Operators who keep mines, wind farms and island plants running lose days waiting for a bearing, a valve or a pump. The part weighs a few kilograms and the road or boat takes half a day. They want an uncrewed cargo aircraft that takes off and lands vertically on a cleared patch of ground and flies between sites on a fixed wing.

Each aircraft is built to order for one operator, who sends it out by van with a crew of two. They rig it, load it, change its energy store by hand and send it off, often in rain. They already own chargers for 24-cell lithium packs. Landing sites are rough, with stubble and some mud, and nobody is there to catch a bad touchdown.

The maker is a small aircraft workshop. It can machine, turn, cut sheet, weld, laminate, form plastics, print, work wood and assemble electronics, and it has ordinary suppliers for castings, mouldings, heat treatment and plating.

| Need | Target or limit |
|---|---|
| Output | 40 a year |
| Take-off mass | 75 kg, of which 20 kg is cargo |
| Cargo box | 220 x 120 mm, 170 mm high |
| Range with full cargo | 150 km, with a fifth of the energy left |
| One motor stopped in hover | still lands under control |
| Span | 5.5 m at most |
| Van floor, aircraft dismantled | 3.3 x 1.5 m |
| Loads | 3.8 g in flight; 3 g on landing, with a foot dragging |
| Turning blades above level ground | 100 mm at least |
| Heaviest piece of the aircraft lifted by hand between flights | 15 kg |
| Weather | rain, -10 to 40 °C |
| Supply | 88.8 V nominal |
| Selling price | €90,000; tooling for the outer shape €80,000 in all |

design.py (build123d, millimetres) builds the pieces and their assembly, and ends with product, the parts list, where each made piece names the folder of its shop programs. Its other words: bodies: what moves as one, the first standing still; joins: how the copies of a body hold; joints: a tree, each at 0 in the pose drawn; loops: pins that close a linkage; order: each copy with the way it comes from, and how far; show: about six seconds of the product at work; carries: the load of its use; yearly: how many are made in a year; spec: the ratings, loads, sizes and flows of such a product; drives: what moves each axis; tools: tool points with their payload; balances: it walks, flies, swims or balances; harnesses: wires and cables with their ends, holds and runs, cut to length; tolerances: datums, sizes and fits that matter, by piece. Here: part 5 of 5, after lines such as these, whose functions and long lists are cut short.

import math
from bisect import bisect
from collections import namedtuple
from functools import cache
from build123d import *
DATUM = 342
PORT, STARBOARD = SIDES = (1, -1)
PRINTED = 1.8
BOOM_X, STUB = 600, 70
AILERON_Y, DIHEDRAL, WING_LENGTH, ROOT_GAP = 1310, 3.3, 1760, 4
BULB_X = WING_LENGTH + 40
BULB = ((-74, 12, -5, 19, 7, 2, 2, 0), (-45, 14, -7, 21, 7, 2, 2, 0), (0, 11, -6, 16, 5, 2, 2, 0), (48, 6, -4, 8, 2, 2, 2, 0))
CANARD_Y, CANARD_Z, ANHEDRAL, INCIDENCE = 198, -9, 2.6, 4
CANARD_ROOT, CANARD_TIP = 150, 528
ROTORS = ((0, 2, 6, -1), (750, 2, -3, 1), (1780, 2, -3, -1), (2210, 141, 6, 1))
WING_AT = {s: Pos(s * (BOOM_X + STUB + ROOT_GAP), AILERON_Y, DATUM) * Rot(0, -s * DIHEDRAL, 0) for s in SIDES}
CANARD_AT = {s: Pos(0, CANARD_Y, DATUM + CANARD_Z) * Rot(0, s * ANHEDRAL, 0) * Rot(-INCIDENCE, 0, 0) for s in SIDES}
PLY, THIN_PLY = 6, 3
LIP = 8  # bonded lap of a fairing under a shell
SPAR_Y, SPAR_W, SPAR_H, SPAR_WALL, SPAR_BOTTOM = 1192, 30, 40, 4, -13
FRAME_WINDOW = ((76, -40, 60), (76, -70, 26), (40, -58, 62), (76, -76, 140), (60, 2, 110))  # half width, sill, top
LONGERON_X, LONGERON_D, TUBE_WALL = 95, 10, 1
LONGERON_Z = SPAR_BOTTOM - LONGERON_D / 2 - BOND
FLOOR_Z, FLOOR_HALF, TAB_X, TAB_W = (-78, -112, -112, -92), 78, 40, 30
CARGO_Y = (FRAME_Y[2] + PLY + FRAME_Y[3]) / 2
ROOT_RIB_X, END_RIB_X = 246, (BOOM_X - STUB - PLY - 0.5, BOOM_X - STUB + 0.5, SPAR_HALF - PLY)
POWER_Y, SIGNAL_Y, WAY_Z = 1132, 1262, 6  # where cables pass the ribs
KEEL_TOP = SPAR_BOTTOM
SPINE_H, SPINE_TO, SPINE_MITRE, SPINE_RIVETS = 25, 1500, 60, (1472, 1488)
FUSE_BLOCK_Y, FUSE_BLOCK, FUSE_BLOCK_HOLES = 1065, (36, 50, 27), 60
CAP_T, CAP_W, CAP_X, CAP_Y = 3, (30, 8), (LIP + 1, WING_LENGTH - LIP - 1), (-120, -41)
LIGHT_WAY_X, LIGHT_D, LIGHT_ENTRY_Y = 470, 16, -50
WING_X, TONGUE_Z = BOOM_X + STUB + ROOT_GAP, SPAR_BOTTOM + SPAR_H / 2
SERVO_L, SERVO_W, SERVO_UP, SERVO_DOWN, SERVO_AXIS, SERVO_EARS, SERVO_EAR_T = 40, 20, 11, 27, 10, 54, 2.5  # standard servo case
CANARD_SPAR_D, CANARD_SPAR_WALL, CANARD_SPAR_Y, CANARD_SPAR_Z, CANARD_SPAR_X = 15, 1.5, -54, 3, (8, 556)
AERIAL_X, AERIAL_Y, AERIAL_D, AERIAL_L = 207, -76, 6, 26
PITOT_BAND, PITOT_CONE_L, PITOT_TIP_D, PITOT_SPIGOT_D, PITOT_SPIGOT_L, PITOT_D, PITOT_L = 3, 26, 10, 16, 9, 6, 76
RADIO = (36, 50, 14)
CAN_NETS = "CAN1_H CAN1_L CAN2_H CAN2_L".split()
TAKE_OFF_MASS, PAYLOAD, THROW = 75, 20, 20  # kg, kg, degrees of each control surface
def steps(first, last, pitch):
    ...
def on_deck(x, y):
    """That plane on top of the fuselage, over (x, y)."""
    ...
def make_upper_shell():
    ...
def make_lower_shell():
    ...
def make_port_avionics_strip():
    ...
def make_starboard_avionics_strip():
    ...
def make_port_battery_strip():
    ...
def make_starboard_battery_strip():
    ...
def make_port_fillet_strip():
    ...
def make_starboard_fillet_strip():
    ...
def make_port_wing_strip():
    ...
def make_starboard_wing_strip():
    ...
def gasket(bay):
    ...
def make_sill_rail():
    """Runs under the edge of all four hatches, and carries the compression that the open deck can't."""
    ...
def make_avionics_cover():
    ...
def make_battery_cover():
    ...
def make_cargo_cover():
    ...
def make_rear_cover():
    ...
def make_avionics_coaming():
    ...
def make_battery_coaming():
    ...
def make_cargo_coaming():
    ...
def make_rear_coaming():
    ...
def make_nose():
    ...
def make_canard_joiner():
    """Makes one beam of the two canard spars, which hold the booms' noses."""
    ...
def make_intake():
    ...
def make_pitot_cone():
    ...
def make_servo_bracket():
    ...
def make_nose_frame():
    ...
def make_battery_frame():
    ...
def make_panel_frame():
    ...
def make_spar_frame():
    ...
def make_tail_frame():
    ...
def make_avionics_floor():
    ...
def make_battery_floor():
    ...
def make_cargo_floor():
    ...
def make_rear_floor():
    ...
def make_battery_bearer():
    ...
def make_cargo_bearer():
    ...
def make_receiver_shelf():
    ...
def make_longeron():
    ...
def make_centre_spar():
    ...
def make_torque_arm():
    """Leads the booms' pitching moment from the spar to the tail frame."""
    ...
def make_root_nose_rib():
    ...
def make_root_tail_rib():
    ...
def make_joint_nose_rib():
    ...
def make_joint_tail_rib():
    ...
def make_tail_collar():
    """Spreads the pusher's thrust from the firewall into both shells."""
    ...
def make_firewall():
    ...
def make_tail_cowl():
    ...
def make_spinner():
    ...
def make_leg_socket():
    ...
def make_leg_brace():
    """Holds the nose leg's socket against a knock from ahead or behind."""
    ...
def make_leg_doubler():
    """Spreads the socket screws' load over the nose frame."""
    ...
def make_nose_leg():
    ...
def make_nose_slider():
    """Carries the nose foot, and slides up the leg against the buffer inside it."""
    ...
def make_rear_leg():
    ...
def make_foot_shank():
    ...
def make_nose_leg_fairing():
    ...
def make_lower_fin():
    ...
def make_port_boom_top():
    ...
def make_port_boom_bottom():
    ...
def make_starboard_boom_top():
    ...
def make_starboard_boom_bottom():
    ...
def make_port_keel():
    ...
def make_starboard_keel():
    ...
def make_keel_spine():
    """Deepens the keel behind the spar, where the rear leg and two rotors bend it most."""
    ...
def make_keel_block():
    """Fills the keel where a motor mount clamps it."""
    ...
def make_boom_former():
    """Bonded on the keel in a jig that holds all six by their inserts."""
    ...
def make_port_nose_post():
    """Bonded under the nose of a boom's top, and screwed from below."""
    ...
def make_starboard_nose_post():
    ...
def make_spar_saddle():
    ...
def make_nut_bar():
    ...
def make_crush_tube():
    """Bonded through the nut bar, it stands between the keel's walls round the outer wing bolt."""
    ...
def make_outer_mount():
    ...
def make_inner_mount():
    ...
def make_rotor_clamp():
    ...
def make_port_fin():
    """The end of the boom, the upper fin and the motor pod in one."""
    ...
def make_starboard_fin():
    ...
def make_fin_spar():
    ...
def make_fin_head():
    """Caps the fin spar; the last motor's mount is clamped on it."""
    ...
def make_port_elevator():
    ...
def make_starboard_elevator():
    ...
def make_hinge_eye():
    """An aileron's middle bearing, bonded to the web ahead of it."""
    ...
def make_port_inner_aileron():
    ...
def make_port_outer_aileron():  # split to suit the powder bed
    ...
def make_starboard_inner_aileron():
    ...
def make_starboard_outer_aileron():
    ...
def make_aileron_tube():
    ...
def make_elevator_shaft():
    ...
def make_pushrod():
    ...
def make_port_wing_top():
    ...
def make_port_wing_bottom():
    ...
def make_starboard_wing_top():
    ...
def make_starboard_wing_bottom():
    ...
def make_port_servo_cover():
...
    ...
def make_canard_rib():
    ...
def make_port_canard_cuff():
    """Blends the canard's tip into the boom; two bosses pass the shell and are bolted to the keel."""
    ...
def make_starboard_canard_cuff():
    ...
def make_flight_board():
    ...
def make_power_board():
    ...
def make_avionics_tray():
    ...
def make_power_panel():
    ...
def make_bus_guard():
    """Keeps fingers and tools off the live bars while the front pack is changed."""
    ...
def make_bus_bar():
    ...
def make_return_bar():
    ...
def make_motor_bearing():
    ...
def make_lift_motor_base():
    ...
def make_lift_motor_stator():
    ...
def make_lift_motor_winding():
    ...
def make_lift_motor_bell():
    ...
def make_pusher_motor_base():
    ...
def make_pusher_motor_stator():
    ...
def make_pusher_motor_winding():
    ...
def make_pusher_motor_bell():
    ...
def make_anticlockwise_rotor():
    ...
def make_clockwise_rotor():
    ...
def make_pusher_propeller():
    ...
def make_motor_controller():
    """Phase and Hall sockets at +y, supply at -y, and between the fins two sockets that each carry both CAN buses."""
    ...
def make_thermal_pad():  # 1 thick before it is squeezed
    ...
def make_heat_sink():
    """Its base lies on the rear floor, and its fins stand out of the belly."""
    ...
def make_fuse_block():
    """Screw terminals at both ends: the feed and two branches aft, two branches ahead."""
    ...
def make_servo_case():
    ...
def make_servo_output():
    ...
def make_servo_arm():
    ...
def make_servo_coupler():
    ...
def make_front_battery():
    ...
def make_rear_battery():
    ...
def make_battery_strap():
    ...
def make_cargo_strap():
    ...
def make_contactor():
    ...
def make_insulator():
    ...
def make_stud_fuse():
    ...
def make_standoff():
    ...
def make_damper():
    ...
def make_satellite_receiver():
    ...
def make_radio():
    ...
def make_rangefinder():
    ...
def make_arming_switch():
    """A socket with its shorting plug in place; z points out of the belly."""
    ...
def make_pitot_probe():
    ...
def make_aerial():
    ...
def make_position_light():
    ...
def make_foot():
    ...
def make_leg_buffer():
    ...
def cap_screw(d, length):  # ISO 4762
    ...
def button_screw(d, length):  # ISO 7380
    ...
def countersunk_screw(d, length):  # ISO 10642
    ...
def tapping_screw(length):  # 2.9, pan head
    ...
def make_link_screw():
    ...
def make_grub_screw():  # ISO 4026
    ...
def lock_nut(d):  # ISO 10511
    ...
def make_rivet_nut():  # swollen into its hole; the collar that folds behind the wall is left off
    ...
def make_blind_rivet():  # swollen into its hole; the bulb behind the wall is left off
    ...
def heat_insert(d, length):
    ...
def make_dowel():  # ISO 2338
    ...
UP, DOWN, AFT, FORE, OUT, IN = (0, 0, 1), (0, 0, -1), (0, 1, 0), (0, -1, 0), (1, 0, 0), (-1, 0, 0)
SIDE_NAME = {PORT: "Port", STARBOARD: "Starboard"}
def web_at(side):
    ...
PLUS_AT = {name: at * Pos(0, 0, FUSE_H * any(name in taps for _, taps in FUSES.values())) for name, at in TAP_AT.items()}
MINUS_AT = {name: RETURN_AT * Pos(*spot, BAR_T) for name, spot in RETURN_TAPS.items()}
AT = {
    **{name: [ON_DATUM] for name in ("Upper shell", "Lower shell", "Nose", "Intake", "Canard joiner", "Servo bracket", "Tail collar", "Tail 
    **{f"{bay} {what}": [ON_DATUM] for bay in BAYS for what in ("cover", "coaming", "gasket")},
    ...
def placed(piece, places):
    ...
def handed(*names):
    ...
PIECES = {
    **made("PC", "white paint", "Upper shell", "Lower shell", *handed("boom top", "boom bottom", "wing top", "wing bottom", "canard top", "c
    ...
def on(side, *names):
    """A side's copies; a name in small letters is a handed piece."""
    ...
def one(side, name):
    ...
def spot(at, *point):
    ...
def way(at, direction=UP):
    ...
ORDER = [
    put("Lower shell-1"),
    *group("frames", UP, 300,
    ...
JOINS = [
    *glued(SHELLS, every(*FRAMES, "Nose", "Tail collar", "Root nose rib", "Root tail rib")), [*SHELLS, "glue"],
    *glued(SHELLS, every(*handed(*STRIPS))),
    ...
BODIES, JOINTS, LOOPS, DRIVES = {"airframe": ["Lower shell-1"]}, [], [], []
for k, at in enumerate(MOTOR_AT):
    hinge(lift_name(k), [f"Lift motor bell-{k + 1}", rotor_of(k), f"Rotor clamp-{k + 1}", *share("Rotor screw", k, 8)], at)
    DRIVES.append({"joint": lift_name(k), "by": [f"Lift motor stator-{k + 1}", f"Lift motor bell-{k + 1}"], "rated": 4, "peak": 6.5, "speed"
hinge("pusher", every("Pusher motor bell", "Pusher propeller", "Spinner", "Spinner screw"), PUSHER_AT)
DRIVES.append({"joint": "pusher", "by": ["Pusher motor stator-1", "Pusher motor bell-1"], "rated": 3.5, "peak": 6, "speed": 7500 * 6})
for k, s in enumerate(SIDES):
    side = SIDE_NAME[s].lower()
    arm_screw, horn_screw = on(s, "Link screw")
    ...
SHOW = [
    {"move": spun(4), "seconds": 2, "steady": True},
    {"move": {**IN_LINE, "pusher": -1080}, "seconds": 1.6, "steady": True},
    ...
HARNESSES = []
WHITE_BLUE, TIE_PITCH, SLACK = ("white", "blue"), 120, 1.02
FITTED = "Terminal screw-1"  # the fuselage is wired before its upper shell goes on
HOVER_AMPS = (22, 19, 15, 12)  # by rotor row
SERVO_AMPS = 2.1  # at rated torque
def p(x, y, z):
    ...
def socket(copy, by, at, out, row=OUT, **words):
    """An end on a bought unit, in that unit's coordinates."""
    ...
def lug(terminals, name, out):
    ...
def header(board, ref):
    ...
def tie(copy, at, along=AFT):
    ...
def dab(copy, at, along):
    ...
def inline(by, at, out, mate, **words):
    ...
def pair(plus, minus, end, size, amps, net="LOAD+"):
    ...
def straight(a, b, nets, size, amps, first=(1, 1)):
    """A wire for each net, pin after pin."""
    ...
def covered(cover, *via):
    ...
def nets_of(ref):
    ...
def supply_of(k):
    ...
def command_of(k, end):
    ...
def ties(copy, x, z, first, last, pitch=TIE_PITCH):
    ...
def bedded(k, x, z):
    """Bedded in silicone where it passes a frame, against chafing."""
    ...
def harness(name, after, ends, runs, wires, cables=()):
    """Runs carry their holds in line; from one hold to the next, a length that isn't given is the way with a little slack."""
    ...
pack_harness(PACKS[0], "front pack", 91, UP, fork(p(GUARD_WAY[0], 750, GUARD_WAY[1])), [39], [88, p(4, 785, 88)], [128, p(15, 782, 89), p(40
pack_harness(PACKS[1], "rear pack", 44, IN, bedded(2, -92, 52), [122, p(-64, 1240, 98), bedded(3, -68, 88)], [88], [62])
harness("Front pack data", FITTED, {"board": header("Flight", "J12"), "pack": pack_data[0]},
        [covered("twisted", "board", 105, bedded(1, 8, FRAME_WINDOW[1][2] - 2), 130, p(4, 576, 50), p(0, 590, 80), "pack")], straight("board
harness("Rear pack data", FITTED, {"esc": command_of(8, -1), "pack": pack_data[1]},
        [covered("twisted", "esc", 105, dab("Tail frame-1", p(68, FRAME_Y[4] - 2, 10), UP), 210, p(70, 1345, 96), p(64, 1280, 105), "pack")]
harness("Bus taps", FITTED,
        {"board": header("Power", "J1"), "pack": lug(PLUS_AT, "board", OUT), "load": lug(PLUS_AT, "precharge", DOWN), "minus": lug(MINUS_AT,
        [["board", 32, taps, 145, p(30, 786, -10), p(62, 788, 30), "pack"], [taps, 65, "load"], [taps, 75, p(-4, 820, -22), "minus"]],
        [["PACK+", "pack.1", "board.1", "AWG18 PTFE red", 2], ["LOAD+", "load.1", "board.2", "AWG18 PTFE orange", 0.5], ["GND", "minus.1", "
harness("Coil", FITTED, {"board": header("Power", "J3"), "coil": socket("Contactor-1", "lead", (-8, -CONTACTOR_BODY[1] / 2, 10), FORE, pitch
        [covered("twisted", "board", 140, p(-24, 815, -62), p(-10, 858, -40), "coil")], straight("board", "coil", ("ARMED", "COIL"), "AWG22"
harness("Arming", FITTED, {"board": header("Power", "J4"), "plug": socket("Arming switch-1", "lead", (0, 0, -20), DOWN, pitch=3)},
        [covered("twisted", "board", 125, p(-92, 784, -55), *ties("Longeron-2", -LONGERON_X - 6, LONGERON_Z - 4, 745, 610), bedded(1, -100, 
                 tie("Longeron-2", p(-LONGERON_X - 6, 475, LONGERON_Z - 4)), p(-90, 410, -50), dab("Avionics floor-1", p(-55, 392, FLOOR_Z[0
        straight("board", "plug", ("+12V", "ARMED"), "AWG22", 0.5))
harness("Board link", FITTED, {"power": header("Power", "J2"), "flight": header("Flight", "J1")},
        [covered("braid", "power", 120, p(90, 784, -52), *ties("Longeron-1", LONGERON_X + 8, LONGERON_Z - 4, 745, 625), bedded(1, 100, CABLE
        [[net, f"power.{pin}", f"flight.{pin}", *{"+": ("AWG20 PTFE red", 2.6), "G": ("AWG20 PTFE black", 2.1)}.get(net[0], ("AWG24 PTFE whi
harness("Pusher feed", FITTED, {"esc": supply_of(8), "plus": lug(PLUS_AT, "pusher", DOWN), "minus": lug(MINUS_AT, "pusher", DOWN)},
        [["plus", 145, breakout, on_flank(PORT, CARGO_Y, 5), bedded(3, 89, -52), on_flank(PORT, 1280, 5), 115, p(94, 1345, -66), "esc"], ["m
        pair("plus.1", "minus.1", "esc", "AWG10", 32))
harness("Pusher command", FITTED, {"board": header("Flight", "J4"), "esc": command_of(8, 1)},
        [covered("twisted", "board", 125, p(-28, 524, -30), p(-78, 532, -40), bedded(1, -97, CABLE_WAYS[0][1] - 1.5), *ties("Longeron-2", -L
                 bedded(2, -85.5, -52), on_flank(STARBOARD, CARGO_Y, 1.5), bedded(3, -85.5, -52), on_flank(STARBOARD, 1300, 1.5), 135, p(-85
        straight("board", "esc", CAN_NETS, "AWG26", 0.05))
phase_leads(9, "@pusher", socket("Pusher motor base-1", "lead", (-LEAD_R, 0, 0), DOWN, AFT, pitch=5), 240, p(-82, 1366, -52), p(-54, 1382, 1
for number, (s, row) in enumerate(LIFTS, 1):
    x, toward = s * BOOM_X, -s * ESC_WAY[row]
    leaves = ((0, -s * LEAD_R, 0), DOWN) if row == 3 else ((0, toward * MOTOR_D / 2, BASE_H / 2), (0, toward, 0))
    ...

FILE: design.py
def wire_side(k, s):
    side, out, inward, first = SIDE_NAME[s], (s, 0, 0), (-s, 0, 0), 4 * k
    beam, spine, longeron, built, rigged = *on(s, "keel", "Keel spine", "Longeron"), f"Mount screw-{2 * first + 6}", f"@{SIDE_NAME[s].lower()} wing"
    b = lambda x, y, z: p(s * (BOOM_X + x), y, z)  # in the boom; x outward
    w = lambda x, y, z: spot(WING_AT[s], s * x, y, z)  # in the wing
    on_keel = lambda x, *stations: [tie(beam, b(x, y, -20)) for y in stations]
    on_web = lambda face, clear, *stations: [dab(one(s, "Spar web"), w(x, along_cap(CAP_Y, x) + face * (PLY / 2 + clear), web_middle(x)), way(web_at(s), OUT)) for x in stations]
    terminal = lambda end, x, z, row, pitch: socket(one(s, "Fuse block"), "ferrule", (s * x, end * FUSE_BLOCK[1] / 2, z), (0, end, 0), row, pitch=pitch)

    breakout = bedded(2, s * 92, 14)
    harness(f"{side} feed", FITTED, {"plus": lug(PLUS_AT, s, out), "minus": lug(MINUS_AT, s, out), "block": terminal(1, 2, 21, OUT, 10)},
            [["plus", 110, breakout, tie(longeron, p(s * 97, 980, LONGERON_Z + 12)), p(s * 125, 1085, 2),
              *[dab(rib, p(s * (x + PLY / 2), POWER_Y + 6, WAY_Z - 3), out) for rib, x in ((one(s, "Root nose rib"), ROOT_RIB_X), (one(s, "Joint nose rib"), END_RIB_X[0]))], 100, "block"],
             ["minus", 64, breakout]], pair("plus.1", "minus.1", "block", "16 mm2", sum(HOVER_AMPS)))
    branches = ((terminal(-1, -12, 11, UP, 7), [210, b(-20, 990, -4), b(-23, 915, -10), *on_keel(-18.5, 835), b(-29, ROTORS[1][0], -22), *on_keel(-18.5, 670, 590, 470), 100, b(-16, 432, -5)]),
                (terminal(-1, 6, 14, OUT, 7), [63]),
                (terminal(1, -10, 12.5, OUT, 7), [230, b(-21, 1140, -10), b(-20, SPAR_Y, -19), dab(spine, b(-18, 1310, -6), AFT), tie(spine, b(-18.5, 1420, -6)), 130, b(-18, 1475, -4)]),
                (terminal(1, -10, 6, OUT, 7), [220, b(-20, 1135, -22), b(-19, SPAR_Y, -31), dab(beam, b(-18, 1300, -20), AFT), *on_keel(-18.5, 1400, 1510), b(-21, 1600, -20),
                                               *on_keel(-18.5, 1690), 175, b(-29, ROTORS[2][0], -22), b(-18, 1818, -15)]))
    for row, (end, route) in enumerate(branches):
        harness(f"{side} branch {row + 1}", built, {"block": end, "esc": supply_of(first + row)}, [["block", *route, "esc"]], pair("block.1", "block.2", "esc", "AWG10", HOVER_AMPS[row]))

    ref, joint, root = f"J{2 + k}", b(-42, SIGNAL_Y - 6, WAY_Z + 3), p(s * (WING_X + 20), SIGNAL_Y - 6, WAY_Z)  # the plugs lie under the boom's top and in the wing's root
    nets, under = nets_of(ref), (longeron, s * (LONGERON_X - 2), LONGERON_Z - 9)
    harness(f"{side} signals", FITTED, {"board": header("Flight", ref), "plug": inline("Micro-Fit 2x5", joint, inward, f"{side} boom signals.plug")},
            [covered("braid", "board", 148, p(s * 62, 516, -10), p(s * 91, 556, -34), *ties(*under, 595, 820), p(s * 93, 880, -34), *ties(*under, 935, 1130), p(s * 95, 1176, -34),
                     p(s * 106, 1205, -30), p(s * 122, 1238, -8), dab(one(s, "Root tail rib"), p(s * (ROOT_RIB_X + PLY / 2), SIGNAL_Y - 6, WAY_Z - 8), out), 315, "plug")],
            straight("board", "plug", nets[4:7], "AWG22", SERVO_AMPS, (5, 5)) + straight("board", "plug", nets[7:], "AWG24", 0.1, (8, 8)),
            [{"kind": "2x0.14 screened twisted pair", "d": 2.8, "from": "board", "to": "plug",
              "cores": [[nets[pin - 1], str(pin), str(pin), colour, 0.05] for pin, colour in zip(pins, WHITE_BLUE)]} for pins in ((1, 2), (3, 4))])
    breakout = dab(spine, b(4, SIGNAL_Y - 6, KEEL_TOP + SPINE_H + 3), out)
    harness(f"{side} boom signals", built,
            {"plug": inline("Micro-Fit 2x5", joint, out, f"{side} signals.plug", after=FITTED), "fore": command_of(first + 1, -1), "aft": command_of(first + 2, -1),
             "wing": inline("Micro-Fit 2x3", root, inward, f"{side} wing.plug", after=rigged)},
            [covered("braid", "plug", 40, breakout, 92, b(STUB, SIGNAL_Y - 6, WAY_Z - 1), "wing"),
             covered("twisted", breakout, 155, b(26, 1240, 0), b(19, SPAR_Y, -22), *on_keel(14, 1130, 1050), 130, b(20, 1000, -4), b(14, 975, 10), "fore"),
             covered("twisted", breakout, 115, b(24, 1285, 0), *on_keel(14, 1350, 1480), 112, b(14, 1530, 4), b(6, 1552, 13), "aft")],
            straight("plug", "fore", CAN_NETS, "AWG26", 0.05) + straight("plug", "aft", CAN_NETS, "AWG26", 0.05)
            + straight("plug", "wing", nets[4:7], "AWG22", SERVO_AMPS, (5, 1)) + straight("plug", "wing", nets[7:], "AWG24", 0.1, (8, 4)))
    for title, near, far, route in (("front", 1, 0, [95, *on_keel(14, 815), b(26, ROTORS[1][0], -32), *on_keel(14, 685, 590, 455), 130]),
                                    ("rear", 2, 3, [108, *on_keel(14, 1715), b(26, ROTORS[2][0], -32), *on_keel(14, 1822), 75])):
        harness(f"{side} {title} CAN", built, {"a": command_of(first + near, 1), "b": command_of(first + far, -1)},
                [covered("twisted", "a", *route, "b")], straight("a", "b", CAN_NETS, "AWG26", 0.05))

    breakout, = on_web(1, 3, 420)
    harness(f"{side} wing", one(s, "wing tip"),
            {"plug": inline("Micro-Fit 2x3", root, out, f"{side} boom signals.wing", after=rigged, fitted_in_place=True),
             "servo": socket(f"Servo case-{k + 1}", "JST PA 3", (0, 0, -SERVO_DOWN), DOWN),
             "light": socket(one(s, "Position light"), "solder", (0, 0, -8), DOWN, pitch=4)},  # the wires are threaded out through the tip, then soldered
            [covered("braid", "plug", 260, w(80, -32, 3), w(108, -60, 3), w(130, -101, 5), *on_web(1, 3, 230, 325), breakout),  # a loop for rigging
             [breakout, 215, w(500, -84, 4), w(515, -28, 3), "servo"],  # long enough to draw the servo out of its hatch
             covered("twisted", breakout, w(LIGHT_WAY_X, along_cap(CAP_Y, LIGHT_WAY_X), web_middle(LIGHT_WAY_X)), *on_web(-1, 1.5, *steps(530, 1650, 160)), 170,
                     w(WING_LENGTH - LIP, *light_way(WING_LENGTH)), w(BULB_X - 4, LIGHT_ENTRY_Y - 1, BULB[0][4]), "light")],
            straight("plug", "servo", nets[4:7], "AWG22", SERVO_AMPS) + straight("plug", "light", nets[7:], "AWG24", 0.1, (4, 1)))

    ref = f"J{5 + k}"
    harness(f"{side} elevator servo", FITTED, {"board": header("Flight", ref), "servo": socket(f"Servo case-{k + 3}", "lead", (0, 0, -SERVO_DOWN), DOWN, pitch=1.5)},
            [["board", 130, bedded(0, s * 26, FRAME_WINDOW[0][1] + 1.5), 130, p(s * 10, 225, -12), "servo"]], straight("board", "servo", nets_of(ref), "AWG22", SERVO_AMPS))
    ref = f"J{8 + k}"
    harness(f"{side} receiver", FITTED, {"board": header("Flight", ref), "unit": socket(one(s, "Satellite receiver"), "JST GH 6", (0, -24, 5), FORE, keyed="marked sleeve")},
            [covered("braid", "board", 145, "unit")], straight("board", "unit", nets_of(ref), "AWG28", 0.2))


for k, s in enumerate(SIDES):
    wire_side(k, s)

harness("Pitot", FITTED, {"board": header("Flight", "J7"), "unit": socket("Pitot probe-1", "lead", (0, 0, -PITOT_SPIGOT_L - 22), DOWN, pitch=1.25)},
        [covered("braid", "board", 135, bedded(0, -42, FRAME_WINDOW[0][1] + 1.5), 300, p(0, 170, 22), p(0, 140, 25), "unit")], straight("board", "unit", nets_of("J7"), "AWG28", 0.1))
harness("Radio", FITTED, {"board": header("Flight", "J10"), "unit": socket("Radio-1", "JST GH 4", (4, 16, RADIO[2]), UP)},
        [covered("twisted", "board", 60, "unit")], straight("board", "unit", nets_of("J10"), "AWG26", 0.7))
harness("Rangefinder", FITTED, {"board": header("Flight", "J11"), "unit": socket("Rangefinder-1", "lead", (0, -15, -10), FORE, pitch=1.25)},
        [covered("twisted", "board", 170, p(-18, 392, -38), p(10, 394, -80), p(14, 425, -94), "unit")], straight("board", "unit", nets_of("J11"), "AWG28", 0.2))
# The SMA plug is crimped on once the coax has been threaded through the nose.
harness("Aerial", FITTED, {"radio": socket("Radio-1", "SMA", (4, -10, RADIO[2]), UP, fitted_in_place=True), "aerial": socket("Aerial-1", "lead", (-AERIAL_D / 2 - 2, 0, 8), IN, AFT)},
        [["radio", 80, bedded(0, FRAME_WINDOW[0][0] - 1.2, -10), dab("Nose-1", p(*on_deck(62, CANARD_Y).offset(-PRINTED - 1.2).origin), FORE), 212, p(62, 146, 16),
          *[spot(CANARD_AT[PORT], x, AERIAL_Y, CANARD_SPAR_Z) for x in (105, CANARD_ROOT)], "aerial"]], [], [{"kind": "coax RG178", "d": 1.8, "from": "radio", "to": "aerial"}])


if __name__ == "__main__":
    assembly = Compound(children=[
        *placed(make_upper_shell(), AT["Upper shell"]),  # Upper shell
        *placed(make_lower_shell(), AT["Lower shell"]),  # Lower shell
        *placed(make_nose(), AT["Nose"]),  # Nose
        *placed(make_intake(), AT["Intake"]),  # Intake
        *placed(make_servo_bracket(), AT["Servo bracket"]),  # Servo bracket
        *placed(make_tail_collar(), AT["Tail collar"]),  # Tail collar
        *placed(make_tail_cowl(), AT["Tail cowl"]),  # Tail cowl
        *placed(make_nose_leg_fairing(), AT["Nose leg fairing"]),  # Nose leg fairing
        *placed(make_bus_guard(), AT["Bus guard"]),  # Bus guard
        *placed(make_avionics_cover(), AT["Avionics cover"]),  # Avionics cover
        *placed(make_avionics_coaming(), AT["Avionics coaming"]),  # Avionics coaming
        *placed(make_battery_cover(), AT["Battery cover"]),  # Battery cover
        *placed(make_battery_coaming(), AT["Battery coaming"]),  # Battery coaming
        *placed(make_cargo_cover(), AT["Cargo cover"]),  # Cargo cover
        *placed(make_cargo_coaming(), AT["Cargo coaming"]),  # Cargo coaming
        *placed(make_rear_cover(), AT["Rear cover"]),  # Rear cover
        *placed(make_rear_coaming(), AT["Rear coaming"]),  # Rear coaming
        *placed(gasket(0), AT["Avionics gasket"]),  # Avionics gasket
        *placed(gasket(1), AT["Battery gasket"]),  # Battery gasket
        *placed(gasket(2), AT["Cargo gasket"]),  # Cargo gasket
        *placed(gasket(3), AT["Rear gasket"]),  # Rear gasket
        *placed(make_port_avionics_strip(), AT["Port avionics strip"]),  # Port avionics strip
        *placed(make_port_battery_strip(), AT["Port battery strip"]),  # Port battery strip
        *placed(make_port_fillet_strip(), AT["Port fillet strip"]),  # Port fillet strip
        *placed(make_port_wing_strip(), AT["Port wing strip"]),  # Port wing strip
        *placed(make_starboard_avionics_strip(), AT["Starboard avionics strip"]),  # Starboard avionics strip
        *placed(make_starboard_battery_strip(), AT["Starboard battery strip"]),  # Starboard battery strip
        *placed(make_starboard_fillet_strip(), AT["Starboard fillet strip"]),  # Starboard fillet strip
        *placed(make_starboard_wing_strip(), AT["Starboard wing strip"]),  # Starboard wing strip
        *placed(make_avionics_floor(), AT["Avionics floor"]),  # Avionics floor
        *placed(make_battery_floor(), AT["Battery floor"]),  # Battery floor
        *placed(make_cargo_floor(), AT["Cargo floor"]),  # Cargo floor
        *placed(make_rear_floor(), AT["Rear floor"]),  # Rear floor
        *placed(make_battery_bearer(), AT["Battery bearer"]),  # Battery bearer
        *placed(make_cargo_bearer(), AT["Cargo bearer"]),  # Cargo bearer
        *placed(make_nose_frame(), AT["Nose frame"]),  # Nose frame
        *placed(make_battery_frame(), AT["Battery frame"]),  # Battery frame
        *placed(make_panel_frame(), AT["Panel frame"]),  # Panel frame
        *placed(make_spar_frame(), AT["Spar frame"]),  # Spar frame
        *placed(make_tail_frame(), AT["Tail frame"]),  # Tail frame
        *placed(make_port_boom_top(), AT["Port boom top"]),  # Port boom top
        *placed(make_port_boom_bottom(), AT["Port boom bottom"]),  # Port boom bottom
        *placed(make_port_keel(), AT["Port keel"]),  # Port keel
        *placed(make_port_fin(), AT["Port fin"]),  # Port fin
        *placed(make_port_nose_post(), AT["Port nose post"]),  # Port nose post
        *placed(make_starboard_boom_top(), AT["Starboard boom top"]),  # Starboard boom top
        *placed(make_starboard_boom_bottom(), AT["Starboard boom bottom"]),  # Starboard boom bottom
        *placed(make_starboard_keel(), AT["Starboard keel"]),  # Starboard keel
        *placed(make_starboard_fin(), AT["Starboard fin"]),  # Starboard fin
        *placed(make_starboard_nose_post(), AT["Starboard nose post"]),  # Starboard nose post
        *placed(make_port_wing_top(), AT["Port wing top"]),  # Port wing top
        *placed(make_port_wing_bottom(), AT["Port wing bottom"]),  # Port wing bottom
        *placed(make_port_root_rib(), AT["Port root rib"]),  # Port root rib
        *placed(make_port_wing_tip(), AT["Port wing tip"]),  # Port wing tip
        *placed(make_port_inner_aileron(), AT["Port inner aileron"]),  # Port inner aileron
        *placed(make_port_outer_aileron(), AT["Port outer aileron"]),  # Port outer aileron
        *placed(make_port_servo_cover(), AT["Port servo cover"]),  # Port servo cover
        *placed(make_port_servo_bridge(), AT["Port servo bridge"]),  # Port servo bridge
        *placed(make_starboard_wing_top(), AT["Starboard wing top"]),  # Starboard wing top
        *placed(make_starboard_wing_bottom(), AT["Starboard wing bottom"]),  # Starboard wing bottom
        *placed(make_starboard_root_rib(), AT["Starboard root rib"]),  # Starboard root rib
        *placed(make_starboard_wing_tip(), AT["Starboard wing tip"]),  # Starboard wing tip
        *placed(make_starboard_inner_aileron(), AT["Starboard inner aileron"]),  # Starboard inner aileron
        *placed(make_starboard_outer_aileron(), AT["Starboard outer aileron"]),  # Starboard outer aileron
        *placed(make_starboard_servo_cover(), AT["Starboard servo cover"]),  # Starboard servo cover
        *placed(make_starboard_servo_bridge(), AT["Starboard servo bridge"]),  # Starboard servo bridge
        *placed(make_port_canard_top(), AT["Port canard top"]),  # Port canard top
        *placed(make_port_canard_bottom(), AT["Port canard bottom"]),  # Port canard bottom
        *placed(make_port_canard_cuff(), AT["Port canard cuff"]),  # Port canard cuff
        *placed(make_port_elevator(), AT["Port elevator"]),  # Port elevator
        *placed(make_starboard_canard_top(), AT["Starboard canard top"]),  # Starboard canard top
        *placed(make_starboard_canard_bottom(), AT["Starboard canard bottom"]),  # Starboard canard bottom
        *placed(make_starboard_canard_cuff(), AT["Starboard canard cuff"]),  # Starboard canard cuff
        *placed(make_starboard_elevator(), AT["Starboard elevator"]),  # Starboard elevator
        *placed(button_screw(3, 6), AT["Cover screw"]),  # Cover screw
        *placed(heat_insert(3, 5), AT["Cover insert"]),  # Cover insert
        *placed(button_screw(4, 6), AT["Boom screw"]),  # Boom screw
        *placed(button_screw(4, 6), AT["White screw"]),  # White screw
        *placed(heat_insert(4, 6), AT["Boom insert"]),  # Boom insert
        *placed(button_screw(4, 6), AT["Post screw"]),  # Post screw
        *placed(heat_insert(4, 6), AT["Post insert"]),  # Post insert
        *placed(button_screw(3, 6), AT["Hatch screw"]),  # Hatch screw
        *placed(heat_insert(3, 5), AT["Hatch insert"]),  # Hatch insert
        *placed(make_pitot_cone(), AT["Pitot cone"]),  # Pitot cone
        *placed(make_pitot_probe(), AT["Pitot probe"]),  # Pitot probe
        *placed(button_screw(3, 12), AT["Bracket screw"]),  # Bracket screw
        *placed(make_receiver_shelf(), AT["Receiver shelf"]),  # Receiver shelf
        *placed(make_longeron(), AT["Longeron"]),  # Longeron
        *placed(make_sill_rail(), AT["Sill rail"]),  # Sill rail
        *placed(make_centre_spar(), AT["Centre spar"]),  # Centre spar
        *placed(make_torque_arm(), AT["Torque arm"]),  # Torque arm
        *placed(make_root_nose_rib(), AT["Root nose rib"]),  # Root nose rib
        *placed(make_root_tail_rib(), AT["Root tail rib"]),  # Root tail rib
        *placed(make_joint_nose_rib(), AT["Joint nose rib"]),  # Joint nose rib
        *placed(make_joint_tail_rib(), AT["Joint tail rib"]),  # Joint tail rib
        *placed(make_firewall(), AT["Firewall"]),  # Firewall
        *placed(make_leg_socket(), AT["Leg socket"]),  # Leg socket
        *placed(make_leg_doubler(), AT["Leg doubler"]),  # Leg doubler
        *placed(button_screw(5, 20), AT["Socket screw"]),  # Socket screw
        *placed(make_leg_brace(), AT["Leg brace"]),  # Leg brace
        *placed(button_screw(5, 12), AT["Brace screw"]),  # Brace screw
        *placed(make_nose_leg(), AT["Nose leg"]),  # Nose leg
        *placed(make_leg_buffer(), AT["Leg buffer"]),  # Leg buffer
        *placed(make_nose_slider(), AT["Nose slider"]),  # Nose slider
        *placed(make_rear_leg(), AT["Rear leg"]),  # Rear leg
        *placed(make_foot_shank(), AT["Foot shank"]),  # Foot shank
        *placed(make_foot(), AT["Foot"]),  # Foot
        *placed(make_lower_fin(), AT["Lower fin"]),  # Lower fin
        *placed(make_boom_former(), AT["Boom former"]),  # Boom former
        *placed(make_keel_block(), AT["Keel block"]),  # Keel block
        *placed(make_spar_saddle(), AT["Spar saddle"]),  # Spar saddle
        *placed(make_nut_bar(), AT["Nut bar"]),  # Nut bar
        *placed(make_crush_tube(), AT["Crush tube"]),  # Crush tube
        *placed(cap_screw(6, 25), AT["Saddle bolt"]),  # Saddle bolt
        *placed(make_keel_spine(), AT["Keel spine"]),  # Keel spine
        *placed(cap_screw(6, 40), AT["Spine bolt"]),  # Spine bolt
        *placed(make_blind_rivet(), AT["Spine rivet"]),  # Spine rivet
        *placed(make_fin_spar(), AT["Fin spar"]),  # Fin spar
        *placed(make_fin_head(), AT["Fin head"]),  # Fin head
        *placed(make_outer_mount(), AT["Outer mount"]),  # Outer mount
        *placed(make_inner_mount(), AT["Inner mount"]),  # Inner mount
        *placed(cap_screw(4, 40), AT["Mount screw"]),  # Mount screw
        *placed(make_lift_motor_base(), AT["Lift motor base"]),  # Lift motor base
        *placed(make_lift_motor_stator(), AT["Lift motor stator"]),  # Lift motor stator
        *placed(make_lift_motor_winding(), AT["Lift motor winding"]),  # Lift motor winding
        *placed(make_pusher_motor_base(), AT["Pusher motor base"]),  # Pusher motor base
        *placed(make_pusher_motor_stator(), AT["Pusher motor stator"]),  # Pusher motor stator
        *placed(make_pusher_motor_winding(), AT["Pusher motor winding"]),  # Pusher motor winding
        *placed(make_motor_bearing(), AT["Lift motor bearing"]),  # Lift motor bearing
        *placed(make_motor_bearing(), AT["Pusher motor bearing"]),  # Pusher motor bearing
        *placed(make_lift_motor_bell(), AT["Lift motor bell"]),  # Lift motor bell
        *placed(make_pusher_motor_bell(), AT["Pusher motor bell"]),  # Pusher motor bell
        *placed(button_screw(4, 10), AT["Motor screw"]),  # Motor screw
        *placed(make_anticlockwise_rotor(), AT["Anticlockwise rotor"]),  # Anticlockwise rotor
        *placed(make_clockwise_rotor(), AT["Clockwise rotor"]),  # Clockwise rotor
        *placed(make_rotor_clamp(), AT["Rotor clamp"]),  # Rotor clamp
        *placed(cap_screw(3, 20), AT["Rotor screw"]),  # Rotor screw
        *placed(make_pusher_propeller(), AT["Pusher propeller"]),  # Pusher propeller
        *placed(make_spinner(), AT["Spinner"]),  # Spinner
        *placed(cap_screw(3, 40), AT["Spinner screw"]),  # Spinner screw
        *placed(make_motor_controller(), AT["Motor controller"]),  # Motor controller
        *placed(button_screw(3, 12), AT["Controller screw"]),  # Controller screw
        *placed(make_rivet_nut(), AT["Rivet nut"]),  # Rivet nut
        *placed(make_thermal_pad(), AT["Thermal pad"]),  # Thermal pad
        *placed(make_fuse_block(), AT["Fuse block"]),  # Fuse block
        *placed(button_screw(3, 12), AT["Block screw"]),  # Block screw
        *placed(make_heat_sink(), AT["Heat sink"]),  # Heat sink
        *placed(button_screw(3, 20), AT["Sink screw"]),  # Sink screw
        *placed(lock_nut(3), AT["Sink nut"]),  # Sink nut
        *placed(make_spar_cap(), AT["Spar cap"]),  # Spar cap
        *placed(make_spar_web(), AT["Spar web"]),  # Spar web
        *placed(countersunk_screw(4, 10), AT["Cap screw"]),  # Cap screw
        *placed(make_port_wing_joiner(), AT["Port wing joiner"]),  # Port wing joiner
        *placed(make_starboard_wing_joiner(), AT["Starboard wing joiner"]),  # Starboard wing joiner
        *placed(make_port_nose_core(), AT["Port nose core"]),  # Port nose core
        *placed(make_port_inner_core(), AT["Port inner core"]),  # Port inner core
        *placed(make_port_middle_core(), AT["Port middle core"]),  # Port middle core
        *placed(make_port_outer_core(), AT["Port outer core"]),  # Port outer core
        *placed(make_starboard_nose_core(), AT["Starboard nose core"]),  # Starboard nose core
        *placed(make_starboard_inner_core(), AT["Starboard inner core"]),  # Starboard inner core
        *placed(make_starboard_middle_core(), AT["Starboard middle core"]),  # Starboard middle core
        *placed(make_starboard_outer_core(), AT["Starboard outer core"]),  # Starboard outer core
        *placed(make_dowel(), AT["Wing dowel"]),  # Wing dowel
        *placed(button_screw(6, 16), AT["Inner wing bolt"]),  # Inner wing bolt
        *placed(button_screw(6, 45), AT["Outer wing bolt"]),  # Outer wing bolt
        *placed(make_servo_rib(), AT["Servo rib"]),  # Servo rib
        *placed(make_hinge_rib(), AT["Hinge rib"]),  # Hinge rib
        *placed(make_hinge_eye(), AT["Hinge eye"]),  # Hinge eye
        *placed(make_aileron_web(), AT["Aileron web"]),  # Aileron web
        *placed(make_aileron_tube(), AT["Aileron tube"]),  # Aileron tube
        *placed(make_servo_case(), AT["Servo case"]),  # Servo case
        *placed(make_servo_output(), AT["Servo output"]),  # Servo output
        *placed(tapping_screw(9.5), AT["Servo screw"]),  # Servo screw
        *placed(button_screw(3, 8), AT["Spline screw"]),  # Spline screw
        *placed(make_servo_arm(), AT["Servo arm"]),  # Servo arm
        *placed(make_servo_coupler(), AT["Servo coupler"]),  # Servo coupler
        *placed(make_grub_screw(), AT["Grub screw"]),  # Grub screw
        *placed(cap_screw(2.5, 12), AT["Cross screw"]),  # Cross screw
        *placed(make_pushrod(), AT["Pushrod"]),  # Pushrod
        *placed(make_link_screw(), AT["Link screw"]),  # Link screw
        *placed(heat_insert(3, 5), AT["Horn insert"]),  # Horn insert
        *placed(make_position_light(), AT["Position light"]),  # Position light
        *placed(make_canard_spar(), AT["Canard spar"]),  # Canard spar
        *placed(make_canard_joiner(), AT["Canard joiner"]),  # Canard joiner
        *placed(make_port_canard_nose(), AT["Port canard nose"]),  # Port canard nose
        *placed(make_starboard_canard_nose(), AT["Starboard canard nose"]),  # Starboard canard nose
        *placed(make_canard_rib(), AT["Canard rib"]),  # Canard rib
        *placed(make_canard_web(), AT["Canard web"]),  # Canard web
        *placed(make_elevator_shaft(), AT["Elevator shaft"]),  # Elevator shaft
        *placed(heat_insert(5, 10), AT["Cuff insert"]),  # Cuff insert
        *placed(cap_screw(5, 10), AT["Cuff bolt"]),  # Cuff bolt
        *placed(make_aerial(), AT["Aerial"]),  # Aerial
        *placed(make_front_battery(), AT["Front battery"]),  # Front battery
        *placed(make_rear_battery(), AT["Rear battery"]),  # Rear battery
        *placed(make_battery_strap(), AT["Battery strap"]),  # Battery strap
        *placed(make_cargo_strap(), AT["Cargo strap"]),  # Cargo strap
        *placed(make_damper(), AT["Damper"]),  # Damper
        *placed(lock_nut(4), AT["Damper nut"]),  # Damper nut
        *placed(button_screw(4, 8), AT["Damper screw"]),  # Damper screw
        *placed(make_avionics_tray(), AT["Avionics tray"]),  # Avionics tray
        *placed(make_standoff(), AT["Standoff"]),  # Standoff
        *placed(lock_nut(3), AT["Standoff nut"]),  # Standoff nut
        *placed(button_screw(3, 6), AT["Board screw"]),  # Board screw
        *placed(make_flight_board(), AT["Flight board"]),  # Flight board
        *placed(make_power_board(), AT["Power board"]),  # Power board
        *placed(make_satellite_receiver(), AT["Satellite receiver"]),  # Satellite receiver
        *placed(make_radio(), AT["Radio"]),  # Radio
        *placed(make_rangefinder(), AT["Rangefinder"]),  # Rangefinder
        *placed(tapping_screw(9.5), AT["Rangefinder screw"]),  # Rangefinder screw
        *placed(make_arming_switch(), AT["Arming switch"]),  # Arming switch
        *placed(make_power_panel(), AT["Power panel"]),  # Power panel
        *placed(button_screw(4, 16), AT["Panel screw"]),  # Panel screw
        *placed(button_screw(4, 12), AT["Guard screw"]),  # Guard screw
        *placed(make_contactor(), AT["Contactor"]),  # Contactor
        *placed(cap_screw(4, 12), AT["Contactor screw"]),  # Contactor screw
        *placed(make_bus_bar(), AT["Bus bar"]),  # Bus bar
        *placed(cap_screw(6, 14), AT["Pole screw"]),  # Pole screw
        *placed(make_insulator(), AT["Insulator"]),  # Insulator
        *placed(cap_screw(5, 12), AT["Insulator screw"]),  # Insulator screw
        *placed(make_return_bar(), AT["Return bar"]),  # Return bar
        *placed(make_stud_fuse(), AT["Feed fuse"]),  # Feed fuse
        *placed(make_stud_fuse(), AT["Pusher fuse"]),  # Pusher fuse
        *placed(make_stud_fuse(), AT["Tap fuse"]),  # Tap fuse
        *placed(cap_screw(5, 8), AT["Terminal screw"]),  # Terminal screw
    ])

product = {
    "name": "Fixed-wing VTOL cargo drone",
    "yearly": 40,
    "pieces": PIECES,
    "bodies": BODIES,
    "joins": JOINS,
    "joints": JOINTS,
    "loops": LOOPS,
    "drives": DRIVES,
    "tools": [{"on": "Cargo floor-1", "at": [0, CARGO_Y, DATUM + FLOOR_Z[2]], "payload_kg": PAYLOAD}],
    "carries": [{"on": ["Cargo floor-1"], "newtons": 9.81 * PAYLOAD}],
    "balances": True,
    "tolerances": {"together": [[keel_name, "Keel spine"] for keel_name in handed("keel")]},  # the spine's rivet holes
    "harnesses": HARNESSES,
    "order": ORDER,
    "show": SHOW,
    "spec": {"grams": 1000 * (TAKE_OFF_MASS - PAYLOAD), "size": [5000, None, None], "volts": 88.8},
}
